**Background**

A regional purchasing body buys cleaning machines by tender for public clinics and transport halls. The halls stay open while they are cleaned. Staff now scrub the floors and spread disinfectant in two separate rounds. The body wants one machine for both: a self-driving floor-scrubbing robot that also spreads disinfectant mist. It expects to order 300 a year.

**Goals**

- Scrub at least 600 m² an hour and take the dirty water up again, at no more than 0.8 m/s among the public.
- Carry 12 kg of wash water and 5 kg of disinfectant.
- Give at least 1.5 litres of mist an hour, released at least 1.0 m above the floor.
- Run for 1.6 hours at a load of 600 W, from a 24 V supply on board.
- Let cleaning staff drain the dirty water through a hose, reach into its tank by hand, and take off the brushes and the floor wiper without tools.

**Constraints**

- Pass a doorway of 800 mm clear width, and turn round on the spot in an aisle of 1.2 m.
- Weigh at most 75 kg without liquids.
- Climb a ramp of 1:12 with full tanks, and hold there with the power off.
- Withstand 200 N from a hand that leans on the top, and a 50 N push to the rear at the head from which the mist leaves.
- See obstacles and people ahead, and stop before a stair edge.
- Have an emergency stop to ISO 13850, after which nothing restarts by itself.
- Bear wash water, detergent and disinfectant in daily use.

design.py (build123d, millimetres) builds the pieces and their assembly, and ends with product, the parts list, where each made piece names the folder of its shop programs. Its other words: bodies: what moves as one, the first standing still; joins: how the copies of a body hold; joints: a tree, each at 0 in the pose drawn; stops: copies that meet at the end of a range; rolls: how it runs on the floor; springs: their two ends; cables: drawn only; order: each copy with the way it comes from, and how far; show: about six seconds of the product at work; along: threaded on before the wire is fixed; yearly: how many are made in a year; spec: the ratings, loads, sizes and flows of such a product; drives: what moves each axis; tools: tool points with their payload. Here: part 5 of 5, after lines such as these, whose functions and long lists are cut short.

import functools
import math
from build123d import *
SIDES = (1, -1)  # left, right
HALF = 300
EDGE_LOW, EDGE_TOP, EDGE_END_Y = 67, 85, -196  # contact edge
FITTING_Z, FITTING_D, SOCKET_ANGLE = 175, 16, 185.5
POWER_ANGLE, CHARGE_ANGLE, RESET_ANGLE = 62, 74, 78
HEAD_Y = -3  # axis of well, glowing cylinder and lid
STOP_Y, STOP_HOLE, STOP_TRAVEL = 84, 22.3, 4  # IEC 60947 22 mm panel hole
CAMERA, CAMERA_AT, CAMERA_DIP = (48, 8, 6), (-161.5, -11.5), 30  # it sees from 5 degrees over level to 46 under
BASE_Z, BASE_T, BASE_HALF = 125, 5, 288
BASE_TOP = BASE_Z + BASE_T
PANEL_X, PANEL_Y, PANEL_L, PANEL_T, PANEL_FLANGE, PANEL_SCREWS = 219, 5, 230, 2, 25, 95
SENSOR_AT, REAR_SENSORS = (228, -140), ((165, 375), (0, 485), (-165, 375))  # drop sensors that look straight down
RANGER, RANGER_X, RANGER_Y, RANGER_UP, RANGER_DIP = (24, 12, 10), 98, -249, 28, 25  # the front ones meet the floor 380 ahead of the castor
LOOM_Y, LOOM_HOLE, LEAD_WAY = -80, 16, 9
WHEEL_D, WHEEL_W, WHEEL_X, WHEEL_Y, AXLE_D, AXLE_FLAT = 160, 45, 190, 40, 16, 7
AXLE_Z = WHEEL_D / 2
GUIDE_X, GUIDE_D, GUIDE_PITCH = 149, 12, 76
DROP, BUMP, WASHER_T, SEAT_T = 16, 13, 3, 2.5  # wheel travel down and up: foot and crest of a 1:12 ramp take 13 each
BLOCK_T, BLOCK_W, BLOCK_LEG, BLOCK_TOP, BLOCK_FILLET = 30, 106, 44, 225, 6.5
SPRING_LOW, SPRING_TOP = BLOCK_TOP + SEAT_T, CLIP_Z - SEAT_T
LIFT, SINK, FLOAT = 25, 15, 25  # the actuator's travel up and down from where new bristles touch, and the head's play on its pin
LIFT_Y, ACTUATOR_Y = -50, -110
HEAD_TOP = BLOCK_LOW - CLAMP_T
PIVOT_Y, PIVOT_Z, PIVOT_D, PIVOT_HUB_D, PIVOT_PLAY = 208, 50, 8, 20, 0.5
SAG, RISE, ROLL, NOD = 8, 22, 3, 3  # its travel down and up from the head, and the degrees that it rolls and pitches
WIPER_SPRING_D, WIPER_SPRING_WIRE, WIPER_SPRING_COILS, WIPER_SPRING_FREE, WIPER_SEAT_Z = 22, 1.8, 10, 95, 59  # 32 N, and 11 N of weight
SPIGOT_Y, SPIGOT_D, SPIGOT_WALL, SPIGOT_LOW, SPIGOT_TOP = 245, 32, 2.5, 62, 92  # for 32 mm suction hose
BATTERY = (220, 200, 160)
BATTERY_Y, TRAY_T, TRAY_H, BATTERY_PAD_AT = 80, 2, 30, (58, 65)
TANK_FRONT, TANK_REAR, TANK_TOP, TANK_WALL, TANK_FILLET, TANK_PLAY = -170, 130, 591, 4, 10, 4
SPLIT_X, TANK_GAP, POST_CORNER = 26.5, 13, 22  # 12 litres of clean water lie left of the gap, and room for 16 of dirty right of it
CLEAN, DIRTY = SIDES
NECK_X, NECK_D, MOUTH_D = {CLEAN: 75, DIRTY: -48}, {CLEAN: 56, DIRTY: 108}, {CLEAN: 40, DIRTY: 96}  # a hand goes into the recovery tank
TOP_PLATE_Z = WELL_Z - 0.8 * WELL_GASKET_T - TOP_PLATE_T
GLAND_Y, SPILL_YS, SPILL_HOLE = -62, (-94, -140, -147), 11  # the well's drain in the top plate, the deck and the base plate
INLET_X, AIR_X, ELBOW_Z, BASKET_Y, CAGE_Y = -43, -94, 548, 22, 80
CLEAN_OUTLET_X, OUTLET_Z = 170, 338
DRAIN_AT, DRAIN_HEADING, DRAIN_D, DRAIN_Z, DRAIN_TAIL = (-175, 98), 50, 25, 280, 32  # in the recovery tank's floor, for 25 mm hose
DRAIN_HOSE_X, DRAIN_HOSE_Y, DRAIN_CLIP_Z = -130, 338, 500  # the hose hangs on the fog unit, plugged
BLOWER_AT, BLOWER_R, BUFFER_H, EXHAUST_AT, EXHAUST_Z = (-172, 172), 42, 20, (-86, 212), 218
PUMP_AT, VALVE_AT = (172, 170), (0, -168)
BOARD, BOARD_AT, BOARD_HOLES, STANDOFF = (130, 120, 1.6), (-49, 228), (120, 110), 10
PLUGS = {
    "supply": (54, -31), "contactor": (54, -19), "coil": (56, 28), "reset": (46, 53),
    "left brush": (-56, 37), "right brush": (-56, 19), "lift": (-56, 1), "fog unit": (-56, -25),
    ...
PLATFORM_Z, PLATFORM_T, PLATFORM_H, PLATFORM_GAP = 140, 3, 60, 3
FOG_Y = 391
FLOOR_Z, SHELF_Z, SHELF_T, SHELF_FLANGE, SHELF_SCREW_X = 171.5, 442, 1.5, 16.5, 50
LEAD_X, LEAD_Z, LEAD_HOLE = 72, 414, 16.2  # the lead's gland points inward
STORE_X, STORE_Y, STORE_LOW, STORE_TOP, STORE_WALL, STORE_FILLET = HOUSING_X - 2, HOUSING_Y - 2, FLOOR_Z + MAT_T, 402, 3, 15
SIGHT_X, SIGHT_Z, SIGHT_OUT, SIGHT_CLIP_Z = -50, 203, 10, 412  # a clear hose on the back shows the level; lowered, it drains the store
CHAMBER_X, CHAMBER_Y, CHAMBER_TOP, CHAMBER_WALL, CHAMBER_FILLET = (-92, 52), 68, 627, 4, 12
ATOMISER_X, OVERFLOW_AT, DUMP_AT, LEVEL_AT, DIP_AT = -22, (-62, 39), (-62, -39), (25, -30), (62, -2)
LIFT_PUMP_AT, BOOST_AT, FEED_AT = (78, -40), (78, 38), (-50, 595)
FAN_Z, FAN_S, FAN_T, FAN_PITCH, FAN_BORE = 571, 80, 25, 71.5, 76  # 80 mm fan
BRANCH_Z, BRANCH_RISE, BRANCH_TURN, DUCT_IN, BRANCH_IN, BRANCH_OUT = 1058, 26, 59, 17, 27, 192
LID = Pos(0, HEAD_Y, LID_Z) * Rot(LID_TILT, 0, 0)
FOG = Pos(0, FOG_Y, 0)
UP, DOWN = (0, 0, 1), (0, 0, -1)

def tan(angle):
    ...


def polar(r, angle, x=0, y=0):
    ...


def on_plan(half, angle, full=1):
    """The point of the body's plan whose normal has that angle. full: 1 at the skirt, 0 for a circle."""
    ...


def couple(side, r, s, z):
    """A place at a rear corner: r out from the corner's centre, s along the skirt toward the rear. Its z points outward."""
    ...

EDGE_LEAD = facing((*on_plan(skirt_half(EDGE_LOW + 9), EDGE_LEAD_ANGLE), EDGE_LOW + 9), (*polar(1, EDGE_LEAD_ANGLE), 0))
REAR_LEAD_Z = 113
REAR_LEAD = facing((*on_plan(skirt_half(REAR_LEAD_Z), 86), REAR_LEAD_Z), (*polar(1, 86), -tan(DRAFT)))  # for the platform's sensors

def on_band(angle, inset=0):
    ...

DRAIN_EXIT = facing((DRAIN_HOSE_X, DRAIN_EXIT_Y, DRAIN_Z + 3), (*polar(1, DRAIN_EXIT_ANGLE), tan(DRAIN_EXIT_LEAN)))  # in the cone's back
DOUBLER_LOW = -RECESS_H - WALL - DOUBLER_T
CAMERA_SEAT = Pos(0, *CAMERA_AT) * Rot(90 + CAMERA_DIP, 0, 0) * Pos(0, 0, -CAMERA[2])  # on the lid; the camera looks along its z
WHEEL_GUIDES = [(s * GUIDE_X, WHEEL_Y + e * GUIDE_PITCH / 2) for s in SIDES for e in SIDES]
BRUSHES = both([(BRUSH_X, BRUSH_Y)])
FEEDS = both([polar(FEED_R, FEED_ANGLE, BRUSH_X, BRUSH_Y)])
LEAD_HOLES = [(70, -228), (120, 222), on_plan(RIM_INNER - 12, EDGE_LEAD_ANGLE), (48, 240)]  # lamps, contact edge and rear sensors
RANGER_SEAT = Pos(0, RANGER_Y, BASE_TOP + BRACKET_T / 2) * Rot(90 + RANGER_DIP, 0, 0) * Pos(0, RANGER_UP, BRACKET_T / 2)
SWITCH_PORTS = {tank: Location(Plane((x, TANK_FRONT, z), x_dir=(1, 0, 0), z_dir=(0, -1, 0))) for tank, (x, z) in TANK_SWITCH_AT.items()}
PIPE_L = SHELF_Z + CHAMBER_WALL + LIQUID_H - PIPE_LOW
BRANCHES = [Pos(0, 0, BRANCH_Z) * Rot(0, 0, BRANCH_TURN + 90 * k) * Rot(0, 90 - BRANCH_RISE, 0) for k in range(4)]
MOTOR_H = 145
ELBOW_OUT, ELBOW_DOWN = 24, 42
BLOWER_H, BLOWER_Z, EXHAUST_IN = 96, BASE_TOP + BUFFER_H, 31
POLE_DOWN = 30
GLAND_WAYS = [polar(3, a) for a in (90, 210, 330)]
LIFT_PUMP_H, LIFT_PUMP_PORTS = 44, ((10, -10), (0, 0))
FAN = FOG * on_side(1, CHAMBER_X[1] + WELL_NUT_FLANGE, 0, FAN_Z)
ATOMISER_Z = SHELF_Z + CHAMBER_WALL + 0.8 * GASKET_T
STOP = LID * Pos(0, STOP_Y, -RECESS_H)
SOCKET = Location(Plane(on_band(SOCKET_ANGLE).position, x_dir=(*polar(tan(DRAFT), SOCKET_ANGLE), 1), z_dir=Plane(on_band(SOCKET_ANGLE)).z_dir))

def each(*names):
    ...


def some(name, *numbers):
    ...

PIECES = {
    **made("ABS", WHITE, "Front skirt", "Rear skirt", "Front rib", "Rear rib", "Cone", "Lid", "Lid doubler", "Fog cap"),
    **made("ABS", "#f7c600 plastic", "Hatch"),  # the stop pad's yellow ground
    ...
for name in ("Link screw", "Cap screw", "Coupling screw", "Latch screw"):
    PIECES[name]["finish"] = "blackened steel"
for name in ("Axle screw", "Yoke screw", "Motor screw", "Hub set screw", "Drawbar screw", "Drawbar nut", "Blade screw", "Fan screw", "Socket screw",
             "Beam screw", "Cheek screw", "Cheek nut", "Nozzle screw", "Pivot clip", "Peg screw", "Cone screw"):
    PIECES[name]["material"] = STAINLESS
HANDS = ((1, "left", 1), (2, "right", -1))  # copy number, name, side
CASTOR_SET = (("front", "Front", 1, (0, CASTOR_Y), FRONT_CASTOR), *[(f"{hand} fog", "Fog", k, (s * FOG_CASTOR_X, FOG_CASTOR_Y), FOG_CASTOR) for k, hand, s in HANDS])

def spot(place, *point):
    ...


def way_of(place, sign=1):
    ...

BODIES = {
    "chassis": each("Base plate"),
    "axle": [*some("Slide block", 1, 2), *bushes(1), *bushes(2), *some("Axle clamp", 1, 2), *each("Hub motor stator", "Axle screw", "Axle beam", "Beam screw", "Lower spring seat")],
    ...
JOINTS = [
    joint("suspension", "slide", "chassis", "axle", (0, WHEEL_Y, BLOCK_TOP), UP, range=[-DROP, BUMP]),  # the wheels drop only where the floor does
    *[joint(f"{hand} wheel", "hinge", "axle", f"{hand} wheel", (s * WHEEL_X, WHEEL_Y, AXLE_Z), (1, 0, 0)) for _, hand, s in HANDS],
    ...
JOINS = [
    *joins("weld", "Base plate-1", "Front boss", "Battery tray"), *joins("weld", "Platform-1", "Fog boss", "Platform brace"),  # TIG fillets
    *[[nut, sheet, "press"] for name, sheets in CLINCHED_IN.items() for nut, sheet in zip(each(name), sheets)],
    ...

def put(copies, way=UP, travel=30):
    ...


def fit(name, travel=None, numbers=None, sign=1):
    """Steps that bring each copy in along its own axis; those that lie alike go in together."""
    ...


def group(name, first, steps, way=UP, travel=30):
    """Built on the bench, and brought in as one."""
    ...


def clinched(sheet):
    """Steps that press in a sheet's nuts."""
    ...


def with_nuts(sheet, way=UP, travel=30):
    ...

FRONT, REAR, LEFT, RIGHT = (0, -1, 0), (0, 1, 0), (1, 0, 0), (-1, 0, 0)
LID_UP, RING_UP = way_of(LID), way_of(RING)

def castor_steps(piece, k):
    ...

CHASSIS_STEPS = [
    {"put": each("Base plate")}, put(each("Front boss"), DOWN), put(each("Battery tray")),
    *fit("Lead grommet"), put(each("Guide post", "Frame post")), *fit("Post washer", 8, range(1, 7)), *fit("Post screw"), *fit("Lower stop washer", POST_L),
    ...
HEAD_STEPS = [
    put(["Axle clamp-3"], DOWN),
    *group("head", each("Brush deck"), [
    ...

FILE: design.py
TANK_STEPS = [
    *group("deck", each("Deck"), [*clinched("Deck-1"), *fit("Loom grommet"), put(["Post washer-7"]), put(["Tall post-1"]), *fit("Tall post screw", None, (1,))]),
    *fit("Deck screw"), *fit("Small deck screw"), put(each("Tank mat")), put(each("Battery"), UP, 200),
    *group("cover", each("Battery cover"), [put(["Tall post-2"]), *fit("Tall post screw", None, (2,)), put(each("Cover mat")), put(each("Foam pad"), DOWN)]), *fit("Cover screw"),
    *group("clean tank", each("Clean tank"), [*fit("Strainer", 45), put(["Switch seal-1"], FRONT), *fit("Tank switch", 80, (1,))], UP, 320),
    *group("recovery tank", each("Recovery tank"), [
        *fit("Drain elbow"), put(["Switch seal-2"], FRONT), *fit("Tank switch", 80, (2,)), *fit("Float elbow", 35), *fit("Inlet elbow", 90),
        {"put": each("Float cage"), "path": [[0, HEAD_Y - CAGE_Y - 5, 0], [NECK_X[DIRTY] - AIR_X, 0, 0], [0, 0, 180]]},
        {"put": each("Debris basket"), "path": [[0, HEAD_Y - BASKET_Y - 5, 0], [0, 0, 160]]}], UP, 340),
    *group("top plate", each("Top plate"), [
        *clinched("Top plate-1"), *fit("Spill barb"), *fit("Well gland"), put(each("Clean neck seal", "Recovery neck seal"), DOWN), put(each("Well gasket"), UP, 35)], UP, 60),
    *fit("Tall post screw", None, (3, 4)),
]
COVER_STEPS = [
    *group("front skirt", each("Front skirt"), [put(each("Front rib"), REAR), put(each("Contact edge"), FRONT)], FRONT, 120),
    *group("rear skirt", each("Rear skirt"), [put(each("Rear rib"), UP, 40), *fit("Skirt grommet")], UP, 600),
    *group("band", each("Band"), [*fit("Fog socket"), *fit("Power button"), *fit("Charge socket"), *fit("Reset button"), *fit("Band nut")], UP, 520), *fit("Rim screw", 70),
    *[step for k, hand, _ in HANDS for step in group(f"{hand} range sensor", [f"Sensor bracket-{k}"], fit("Range sensor", None, (k,)), UP, 80)], *fit("Bracket screw"),
    *group("cone", each("Cone"), [
        *fit("Hose grommet"), *fit("Triangle"), put(each("Trim ring"), RING_UP, 60), put(each("Glow cylinder")), put(each("Collar"), UP, 180),
        *group("lid", each("Lid"), [
            put(each("Lid doubler"), way_of(LID, -1)),
            put(each("Camera wedge", "Lamp ring"), way_of(LID, -1)), put(each("Camera"), way_of(LID, -1)), *fit("Camera pane"),
            put(each("Stop switch", "Stop plunger"), LID_UP, 50), *fit("Stop nut", 45), put(each("Stop pad"), LID_UP)], LID_UP, 60),
    ], UP, 460),
    *fit("Cone washer", 160), *fit("Cone screw", 160), put(["Vented cap-1", "Tank cap-1"], UP, 140), put(each("Hatch"), LID_UP),  # through the lid's opening
    *fit("Spacer"), *[put([f"Anchor plate-{k}"], way_of(couple(s, 0, 0, 0))) for k, _, s in HANDS], *fit("Anchor screw"), *fit("Anchor nut", 14),
    *with_nuts("Coupling plate-1", LEFT), *with_nuts("Coupling plate-2", RIGHT), *fit("Coupling screw"),
]
CHAMBER_STEPS = [
    *fit("Chamber barb"), *fit("Well nut", 14),
    {"group": "atomiser", "steps": [{"put": each("Atomiser")}, put(each("Atomiser gasket"), DOWN)]},
    {"put": ["@atomiser"], "path": [[0, 0, FAN_Z - SHELF_Z - 10], [160, 0, 0]]},
    put(some("Pipe seal", 1, 2), DOWN), put(each("Overflow pipe"), DOWN, 80), *with_nuts("Fog shelf-2", DOWN, PIPE_L), *fit("Atomiser nut"), put(each("Dump valve"), DOWN),
    put(each("Lift pump", "Atomiser supply")), *fit("Shelf unit screw"),
    *group("baffle", each("Baffle"), [put(each("Fan gasket"), RIGHT, 35)], LEFT, 40), put(each("Fan frame", "Fan rotor"), LEFT), *fit("Fan screw"),
]
FOG_STEPS = [
    *group("fog unit", each("Platform"), [
        put(each("Fog boss"), DOWN), put(each("Platform brace"), DOWN, 40), *clinched("Platform-1"), *fit("Range sensor", None, (3, 4, 5)),
        put(each("Fog foot")), *fit("Foot screw", None, (1, 2, 3, 4)), put(["Fog shelf-1"]), *fit("Foot screw", None, (5, 6, 7, 8)),
        put(each("Store mat")), *group("store", each("Fog store"), [put(some("Pipe seal", 3, 4)), *fit("Level switch", 220)]),
        *group("chamber", each("Fog chamber"), CHAMBER_STEPS, UP, 230),
        *group("front shell", each("Housing shell"), [*fit("Lead gland"), *fit("Gland nut"), *fit("Hose clip"), *fit("Clip screw", 50)], FRONT, 90),
        put(each("Rear housing shell"), REAR, 90), put(each("Socket gasket")),
        *group("bridge", each("Mast bridge"), [
            *clinched("Mast bridge-1"), *group("socket", each("Mast socket"), [put(each("Mast seal"))]), *fit("Socket screw")], UP, 90),
        *fit("Housing screw"), *fit("Filler"), put(["Vented cap-2"]), *fit("Sight elbow"), *fit("Sight clip"),
        put(each("Fog cap"), UP, 80), *fit("Cap screw"), put(each("Yoke strap"), UP, 130),
        *[step for k, hand, s in HANDS for step in group(f"{hand} strap", [f"Tie strap-{k}"], [
            *fit("Latch", None, (k,)), *fit("Latch screw", None, (2 * k - 1, 2 * k)), *fit("Latch nut", None, (2 * k - 1, 2 * k))], (s, 0, 0))], *fit("Tie screw"),
        *castor_steps("Fog", 1), *castor_steps("Fog", 2)], REAR, 100),
    *fit("Coupling link"), *fit("Link screw"), put(each("Fog plug"), way_of(SOCKET)), put(each("Drain cuff"), RIGHT),
    *group("mast", each("Mast"), group("crown", each("Branch hub"), fit("Branch", 25)), UP, 70),
]

# ---------------------------------------------------------------- cables and hoses

def run(d, corners, body="chassis"):
    """Straight stretches from corner to corner, with bends a little over three diameters."""
    points = [Vector(*p) for p in corners]
    ways = [(b - a).normalized() for a, b in zip(points, points[1:])]
    marks = [(points[0], ways[0])]
    for corner, before, after in zip(points[1:], ways, ways[1:]):
        back = 3.3 * d * tan(before.get_angle(after) / 2)
        marks += [(corner - before * back, before), (corner + after * back, after)]
    marks.append((points[-1], ways[-1]))
    apart = [mark for mark, following in zip(marks, marks[1:]) if (mark[0] - following[0]).length > 1] + marks[-1:]
    return [[body, [round(v, 1) for v in point], [round(v, 3) for v in way]] for point, way in apart]


def lead(d, *corners, finish="black rubber", then=()):
    return {"d": d, "finish": finish, "through": run(d, corners) + list(then)}


def hose(d, *corners, then=()):
    return lead(d, *corners, finish="clear", then=then)


BOARD_FACE = PANEL_X + PANEL_T / 2 + STANDOFF + BOARD[2]


def plug(name, x, down_to=None):
    """Out of one of the board's plugs as far as x, and down to a lane."""
    y, z = PANEL_Y + BOARD_AT[0] + PLUGS[name][0], BOARD_AT[1] + PLUGS[name][1]
    return [(BOARD_FACE, y, z), (x, y, z)] + ([(x, y, down_to)] if down_to else [])


def up_the_loom(way, from_z):
    """Through the deck, up the gap between the tanks, and through one way of the well's gland."""
    x, y = SPLIT_X + GLAND_WAYS[way][0], GLAND_WAYS[way][1]
    return [(x, LOOM_Y + y, from_z), (x, LOOM_Y + y, 330), (x, GLAND_Y + y, 560), (x, GLAND_Y + y, 652)]


def ranger(side, end):
    """The socket at one end of a front range sensor, and a point off it."""
    return [spot(Pos(side * RANGER_X, 0, 0) * RANGER_SEAT, side * end * (RANGER[0] / 2 + out), 0, RANGER[2] / 2) for out in (0, 12)]


def in_fog(*corners):
    return [(x, FOG_Y + y, z) for x, y, z in corners]


def axle_lead(s):
    x = s * (GUIDE_X - BLOCK_T / 2)
    return run(5, [(x - s * 17, WHEEL_Y, AXLE_Z + 17), (x - s * 17, WHEEL_Y, AXLE_Z), (x, WHEEL_Y, AXLE_Z)], "axle")


def on_head(at, z, body="head"):
    return [[body, [round(at[0], 1), round(at[1], 1), z], DOWN]]


RED = "red rubber"
POLE_Y, POLE_Z = BATTERY_Y + BATTERY[1] / 2 + 8, BASE_TOP + TRAY_T + BATTERY[2] - POLE_DOWN
MOTOR_TOP, SENSOR_TOP, LAMP_Z, LOOP_Z = HEAD_TOP + MOTOR_H + 6, BASE_TOP + 12, BASE_Z - 4.5, BASE_TOP + 24
BACK_Z, UNDER_PLATFORM = 254, PLATFORM_Z - PLATFORM_T - RANGER[2] / 2  # the lane between blower and drain hose, and that of the rear sensors
ELBOW_END = (TANK_REAR + ELBOW_OUT, ELBOW_Z - ELBOW_DOWN)
CLEAN_SWITCH, DIRTY_SWITCH = SWITCH_PORTS[CLEAN], SWITCH_PORTS[DIRTY]

# Rails
#   24 V, 40 A    battery (the power button switches its protection board): a 40 A fuse to the contactor, a 20 A fuse to the board's "supply"
#   24 V drives   the contactor's first pole: servo driver (2 x 15 A peak) and, by a 15 A fuse, blower (9 A); its second: the board's outputs (14 A),
#                 where each brush has a fuse of 10 A, the fog unit one of 7 A, and wash pump and valve one of 2 A
#   24 V, 3 A     the board's fused rail: computer, lamps, and the stop circuit
#   5 V, 1 A      the board's regulator: its controller, the drop sensors and the range sensors; lidar and camera take 5 V from the computer
#   34 V, 3 A     step-up converter in the fog unit: the atomiser
# Drivers and inputs
#   wheels        servo driver, one lead each for phases, encoder and brake; the computer commands it over CAN, to 0.7 m/s at most, and 0.2 on ramps
#   brakes        the servo driver's two brake outputs hold them open; their springs shut them when the contactor drops or the battery is off or flat
#   blower        its own driver, enabled from the servo driver's terminals
#   brushes       a MOSFET each on the board, 4 A, 8 A peak, read at 0.5 V/A by a shunt and its amplifier; lift: the board's H-bridge, 1 A
#   pumps, valves, lamps, fog fan and atomiser: a MOSFET each; the fog unit's go through the side plug, with its level switch
#   stop button   one contact on each side of a self-holding relay, which feeds the contactor's coil: it cuts every drive, and the computer stays on.
#                 Once it is pulled out, nothing starts until the reset button is pressed; the controller reads the relay
#   contact edge, front and rear sensors, and the tanks' two float switches: inputs of the board, which talks to the computer on a serial line
# Plugs on the board differ in series, pin count or sex unless they have the same pin-out, so no lead fits where it does harm
# The three leads to the lid part at plugs in the well, so that the cone lifts off; leads are tied to the posts, and hoses clipped on their tails
CABLES = [
    lead(6, (30, POLE_Y, POLE_Z), (30, 212, POLE_Z), (200, 212, POLE_Z), (235, 150, 201), (235, 100, 201), finish=RED),  # battery to fuse
    lead(6, (-27, POLE_Y, POLE_Z - 3), (-27, 210, POLE_Z - 3), (15, 210, 240), (200, 210, 240), (235, 150, 190), (235, 100, 190)),  # battery to minus bar
    lead(6, (232, 70, 207), (232, 70, 230), finish=RED),  # 40 A fuse to contactor
    lead(4, (232, 90, 230), (232, 90, 207), finish=RED),  # contactor to 15 A fuse
    lead(6, (240, 99, 266), (240, 150, 266), (195, 204, 274), (-50, 204, 274), (-90, 204, BACK_Z), (-196, 204, BACK_Z), (-240, 152, BACK_Z), (-240, 113, BACK_Z),
         finish=RED),  # contactor to servo driver
    lead(6, (-33, POLE_Y, POLE_Z + 3), (-33, 212, POLE_Z + 3), (-90, 212, BACK_Z), (-199, 212, BACK_Z), (-247, 155, BACK_Z), (-247, 113, BACK_Z)),  # battery to servo driver
    lead(5, *plug("supply", 260), (260, 62, 197), (242, 62, 197)),
    lead(5, *plug("contactor", 249), (249, 16, 243), (249, 55, 243), finish=RED),
    lead(3, *plug("coil", 244), (244, 55, 256)),
    lead(3, spot(on_band(POWER_ANGLE), 0, 0, -18), spot(on_band(POWER_ANGLE), 0, 0, -32), (102, 215, 205), (102, POLE_Y - 8, 205)),
    lead(5, spot(on_band(CHARGE_ANGLE), 0, 0, -18), spot(on_band(CHARGE_ANGLE), 0, 0, -38), (55, 220, 212), (55, POLE_Y - 8, 212)),
    lead(3, *plug("reset", 246), (246, 140, 282), (200, 205, 284), (133, 240, 284), spot(on_band(RESET_ANGLE), 0, 0, -32), spot(on_band(RESET_ANGLE), 0, 0, -18)),
    lead(5, (-233, 113, BACK_Z), (-233, 149, BACK_Z), (-192, 197, BACK_Z), (-62, 197, BACK_Z), (-36, 197, 228), (117, 197, 228), (117, 110, 228), then=axle_lead(1)),
    lead(5, (-226, 113, BACK_Z), (-226, 133, BACK_Z), (-117, 133, BACK_Z), (-117, 105, 240), then=axle_lead(-1)),
    lead(5, (225, 100, 186), (225, 150, 186), (195, 208, 184), (115, 208, 184), (90, 187, 184), (-122, 187, 184)),  # 15 A fuse and minus bar to blower
    lead(3, (-240, 113, 180), (-240, 133, 180), (-217, 146, 180)),  # its enable line
    lead(3, (-236, -20, 173), (-236, -20, 158), (-236, 30, 158), (-236, 30, 174.5)),  # CAN
    lead(5, *plug("computer", 249), (247, -125, 281), (200, -152, 284), (-200, -152, 284), (-240, -135, 262), (-240, -103, 262)),
    lead(4, (-234, -103, 185), (-234, -125, 185), (-170, -180, 165), (-60, -205, 140), (-50, -220, 140), (-30, -220, 140)),  # lidar
    lead(3.5, (-230, -103, 250), (-230, -122, 250), (-204, -122, 260), (-204, LOOM_Y - 1.5, 280), *up_the_loom(1, 280),
         spot(LID, 0, -85, -21), spot(LID, 0, -140, -19), spot(LID * CAMERA_SEAT, 0, -CAMERA[1] / 2, 2)),  # camera
    lead(3.5, *plug("stop", 258), (256, -121, 272), (204, -121, 272), (204, LOOM_Y + 3, 272), *up_the_loom(0, 272),
         (SPLIT_X, 45, 652), spot(STOP, 0, 0, -66), spot(STOP, 0, 0, -42)),
    lead(3, *plug("lamp ring", 263), (258, -118, 288), (208, -118, 288), (208, LOOM_Y - 1.5, 280), *up_the_loom(2, 280),
         spot(LID, 29, -104, -45), spot(LID, 29, -104, DOUBLER_LOW - 3)),
    lead(3, *plug("tank levels", 254), (252, -127, 281), (200, -170, 290), (122, -190, 290), spot(CLEAN_SWITCH, 2, 0, 20), spot(CLEAN_SWITCH, 2, 0, 8)),
    lead(3, spot(CLEAN_SWITCH, -2, 0, 8), spot(CLEAN_SWITCH, -2, 0, 20), spot(DIRTY_SWITCH, 0, 0, 20), spot(DIRTY_SWITCH, 0, 0, 8)),
    lead(5, *plug("left brush", 250), (250, -132, 258), (200, -140, 266), (180, -138, 266), then=on_head(BRUSHES[0], MOTOR_TOP)),
    lead(5, *plug("right brush", 257), (254, -136, 247), (200, -154, 274), (-25, -154, 274), then=on_head(BRUSHES[1], MOTOR_TOP)),
    lead(4, *plug("lift", 247), (247, -135, 230), (195, -165, 252), (38, -165, 252), (38, ACTUATOR_Y - 22, 252)),
    lead(5, *plug("fog unit", 256), (256, -145, 199), (170, -200, 199), (-170, -200, 199), (-252, -135, 185), (-252, -100, 140), spot(SOCKET, -37, 0, -37), spot(SOCKET, 0, 0, -37), spot(SOCKET, 0, 0, -18)),
    lead(3, *plug("contact edge", 258, 146), (258, -140, 146), (*LEAD_HOLES[2], 146), (*LEAD_HOLES[2], EDGE_LOW + 9), spot(EDGE_LEAD)),
    lead(3, *plug("drop sensors", 250, LOOP_Z), (250, -120, LOOP_Z), (SENSOR_AT[0] + 2, SENSOR_AT[1], LOOP_Z), (SENSOR_AT[0] + 2, SENSOR_AT[1], SENSOR_TOP)),
    *[lead(3, *[(s * (SENSOR_AT[0] - 2), SENSOR_AT[1], z) for z in (SENSOR_TOP, LOOP_Z)], (s * 150, -225, LOOP_Z), *ranger(s, 1)[::-1]) for s in SIDES],
    lead(3, *ranger(1, -1), (55, -190, LOOP_Z), (-55, -190, LOOP_Z), *ranger(-1, -1)[::-1]),
    lead(3, *plug("rear sensors", 256, LOOP_Z), (256, 160, LOOP_Z), (190, 240, 150), (*LEAD_HOLES[3], 150), (*LEAD_HOLES[3], REAR_LEAD_Z), spot(REAR_LEAD, 0, 0, -15), spot(REAR_LEAD, 0, 0, 20),
         (120, REAR_SENSORS[0][1] - 2, UNDER_PLATFORM), (REAR_SENSORS[0][0] - RANGER[0] / 2, REAR_SENSORS[0][1] - 2, UNDER_PLATFORM)),
    *[lead(3, *[(s * x, y, UNDER_PLATFORM) for x, y in ((REAR_SENSORS[0][0] - RANGER[0] / 2, REAR_SENSORS[0][1] + 2), (70, REAR_SENSORS[0][1] + 2),
                                                       (30, REAR_SENSORS[1][1]), (RANGER[0] / 2, REAR_SENSORS[1][1]))]) for s in SIDES],
    lead(3, *plug("front lamps", 248, 142), (248, -119, 142), (210, -121, 142), (*LEAD_HOLES[0], 142), (*LEAD_HOLES[0], LAMP_Z - 10), (LEAD_HOLES[0][0], -256, LAMP_Z)),
    lead(3, *plug("rear lamps", 250, 142), (250, 150, 142), (215, 218, 142), (*LEAD_HOLES[1], 142), (*LEAD_HOLES[1], LAMP_Z - 10), (LEAD_HOLES[1][0], 251.5, LAMP_Z)),
    lead(3, (41, -266.6, LAMP_Z), (-41, -266.6, LAMP_Z)),  # from the left lamps to the right ones
    lead(3, (98, 265, LAMP_Z), (60, 277, LAMP_Z), (-60, 277, LAMP_Z), (-98, 265, LAMP_Z)),
    lead(3, *plug("wash valve", 243, 150), (243, -124, 150), (205, -127, 150), (140, -196, 146), (10, -196, 146), (10, VALVE_AT[1] - 14, 146)),
    lead(3, *plug("wash pump", 244, 152), (244, PUMP_AT[1], 152), (PUMP_AT[0] + 48, PUMP_AT[1], 152)),
    # The fog unit's lead runs along the outside of the band, and climbs the cone's back
    lead(7, spot(SOCKET, 0, 24, 11), *[(*on_plan(HALF + 6, a), FITTING_Z) for a in (180, 172, 164, 150, 135, 120, 105)], (-60, 303, 215), (20, 292, 290), (LEAD_X, 278, LEAD_Z),
         *in_fog((LEAD_X, -3, LEAD_Z), (LEAD_X, -3, 485), (LEAD_X, 21, 485))),
    lead(3.5, *in_fog((ATOMISER_X, 0, ATOMISER_Z - 16), (ATOMISER_X, 0, 416), (58, 18, 416), (82, 3, 416), (82, 3, 465), (82, 21, 465))),
    lead(3, *in_fog((DUMP_AT[0] + 13, DUMP_AT[1], 425), (87, DUMP_AT[1], 425), (87, -4, 425), (87, -4, 455), (87, 21, 455))),
    lead(3, *in_fog((*LEVEL_AT, STORE_TOP + 8), (*LEVEL_AT, 420.5), (92, LEVEL_AT[1], 420.5), (92, 3, 420.5), (92, 3, 472), (92, 21, 472))),
    lead(3, *in_fog((84, -24, 478), (84, 21, 478))),  # lift pump
    lead(3, *in_fog((70, 30, FAN_Z - FAN_S / 2), (70, 30, SHELF_Z + 76))),  # fan
    # Hoses: suction, blower, drain, the well's spill, wash water, disinfectant, and the store's sight hose with its dip tube
    hose(36, (INLET_X, *ELBOW_END), (INLET_X, ELBOW_END[0], 455), (0, SPIGOT_Y, 275), (0, SPIGOT_Y, 235), then=on_head((0, SPIGOT_Y), SPIGOT_TOP, "squeegee")),
    hose(36, (AIR_X, *ELBOW_END), (AIR_X, ELBOW_END[0], 460), (*BLOWER_AT, 305), (*BLOWER_AT, BLOWER_Z + BLOWER_H + 22)),
    lead(30, *[(*polar(out, DRAIN_HEADING, *DRAIN_AT), DRAIN_Z) for out in (DRAIN_TAIL, DRAIN_TAIL + 40)], spot(DRAIN_EXIT, 0, 0, -26), spot(DRAIN_EXIT, 0, 0, 80),
         (DRAIN_HOSE_X, DRAIN_HOSE_Y, 440), (DRAIN_HOSE_X, DRAIN_HOSE_Y, DRAIN_CLIP_Z), finish="#e6e8e4 plastic"),
    hose(9, *[(SPLIT_X, SPILL_YS[k], z) for k, z in ((0, TOP_PLATE_Z - 20), (0, 550), (1, 340), (1, 280), (2, 160), (2, BASE_Z - 7))]),
    hose(9, (CLEAN_OUTLET_X, TANK_REAR + 20, OUTLET_Z), (CLEAN_OUTLET_X, 186, OUTLET_Z), (140, 182, 240), (140, 182, BASE_TOP + 60)),
    hose(9, (140, 158, BASE_TOP + 60), (140, 158, 222), (185, 110, 222), (185, -55, 222), (150, -90, 225), (150, -182, 240), (0, -160, 240), (0, -160, BASE_TOP + 54)),
    *[hose(9, (s * 11, -174, BASE_TOP + 54), (s * 11, -174, 216), (*feed, 216), (*feed, 180), then=on_head(feed, HEAD_TOP + 20)) for s, feed in zip(SIDES, FEEDS)],
    hose(6, *in_fog((*DIP_AT, STORE_LOW + 8), (*DIP_AT, 518), (*LIFT_PUMP_AT, 518), (*LIFT_PUMP_AT, SHELF_Z + LIFT_PUMP_H + 10))),
    hose(6, *in_fog((88, -50, SHELF_Z + LIFT_PUMP_H + 10), (88, -50, 520), (93, *FEED_AT), (CHAMBER_X[1] + 20, *FEED_AT))),
    hose(9, *in_fog(*[(SIGHT_X, STORE_Y + SIGHT_OUT, z) for z in (SIGHT_Z + 20, SIGHT_CLIP_Z + 15)])),
    hose(9, *in_fog((SIGHT_X, STORE_Y - 14, SIGHT_Z), (SIGHT_X, 52, SIGHT_Z), (-15, 15, STORE_LOW + 8))),
]

product = {
    "name": "Floor-scrubbing robot with disinfectant fog unit",
    "yearly": 300,
    "pieces": PIECES,
    "bodies": BODIES,
    "joins": JOINS,
    "joints": JOINTS,
    "stops": [{"joint": "suspension", "at": -DROP, "between": ["Slide block-1", "Lower stop washer-2"]},
              {"joint": "suspension", "at": BUMP, "between": ["Lower spring seat-2", "Upper stop washer-2"]}]
    + [{"joint": "squeegee.slide", "at": at, "between": ["Pivot pin-1", "Drawbar cheek-1"]} for at in (-SAG, RISE)]
    + [{"joint": name, "at": s * at, "between": ["Suction nozzle-1", "Drawbar cheek-1"]} for name, at in (("squeegee.turn", ROLL), ("squeegee pitch", NOD)) for s in SIDES]
    + [{"joint": "head float", "at": at, "between": ["Head clevis-1", "Clevis pin-1"]} for at in (0, FLOAT)]
    + [{"joint": "stop button", "at": -STOP_TRAVEL, "between": ["Stop plunger-1", "Stop switch-1"]}],
    "springs": [{"copy": f"Wheel spring-{k}", "from": ["axle", [x, y, SPRING_LOW]], "to": ["chassis", [x, y, SPRING_TOP]]} for k, (x, y) in enumerate(WHEEL_GUIDES, 1)]
    + [{"copy": "Squeegee spring-1", "from": ["squeegee", [0, PIVOT_Y, WIPER_SEAT_Z]], "to": ["chassis", [0, PIVOT_Y, BASE_Z]]}],
    "rolls": {"along": FRONT, "wheels": [[f"{hand} wheel", f"Tyre-{k}"] for k, hand, _ in HANDS] + [[f"{name} castor", f"{piece} castor wheel-{k}"] for name, piece, k, _, _ in CASTOR_SET]},
    "drives": [
        *[{"joint": f"{hand} wheel", "by": [f"Hub motor stator-{k}", f"Hub motor rotor-{k}"], "rated": 4.7, "peak": 12, "speed": 1080, "brake": True} for k, hand, _ in HANDS],
        *[{"joint": f"{hand} brush", "by": [f"Brush motor-{k}", f"Brush shaft-{k}"], "rated": 3.5, "peak": 7, "speed": 1080} for k, hand, _ in HANDS],
        {"joint": "head lift", "by": ["Actuator-1", "Actuator rod-1"], "rated": 500, "peak": 600, "speed": 10, "brake": True},  # a self-locking screw, not a brake
        {"joint": "fog fan", "by": ["Fan frame-1", "Fan rotor-1"], "rated": 0.005, "peak": 0.01, "speed": 18000},
    ],
    "tools": [{"on": "Clean tank-1", "at": [110, -20, 435], "payload_kg": 12}, {"on": "Fog store-1", "at": [0, FOG_Y, 260], "payload_kg": 5}],
    "cables": CABLES,
    "order": CHASSIS_STEPS + HEAD_STEPS + TANK_STEPS + COVER_STEPS + FOG_STEPS,
    "show": [
        {"light": True, "seconds": 0.4},
        {"move": {"head lift": LIFT, "squeegee.slide": -SAG}, "seconds": 0.8},
        {"move": {"roll": 200, "fog fan": 720}, "seconds": 1.2},
        {"move": {"head lift": 0, "squeegee.slide": 0, "left brush": -360, "right brush": 360, "fog fan": 1440}, "seconds": 0.8},
        {"move": {"head lift": -SINK, "head float": SINK, "left brush": -720, "right brush": 720}, "seconds": 0.4, "steady": True},
        {"move": {"roll": 1400, "left brush": -3240, "right brush": 3240, "fog fan": 3600}, "seconds": 2.4, "steady": True},
    ],
    "spec": {
        "grams": 60000,
        "loads": [{"on": "Lid-1", "newtons": 200, "way": DOWN}, {"on": "Branch hub-1", "newtons": 50, "way": REAR}],  # a hand leans on the lid, or pushes the mast
        "volts": 24, "watts": 600, "run_hours": 1.6,
        "flows": [{"of": "air", "in": spot(FAN, 0, -27, -4), "out": spot(FOG * BRANCHES[0], 0, 0, BRANCH_OUT - 5), "bore": 8}],
    },
}
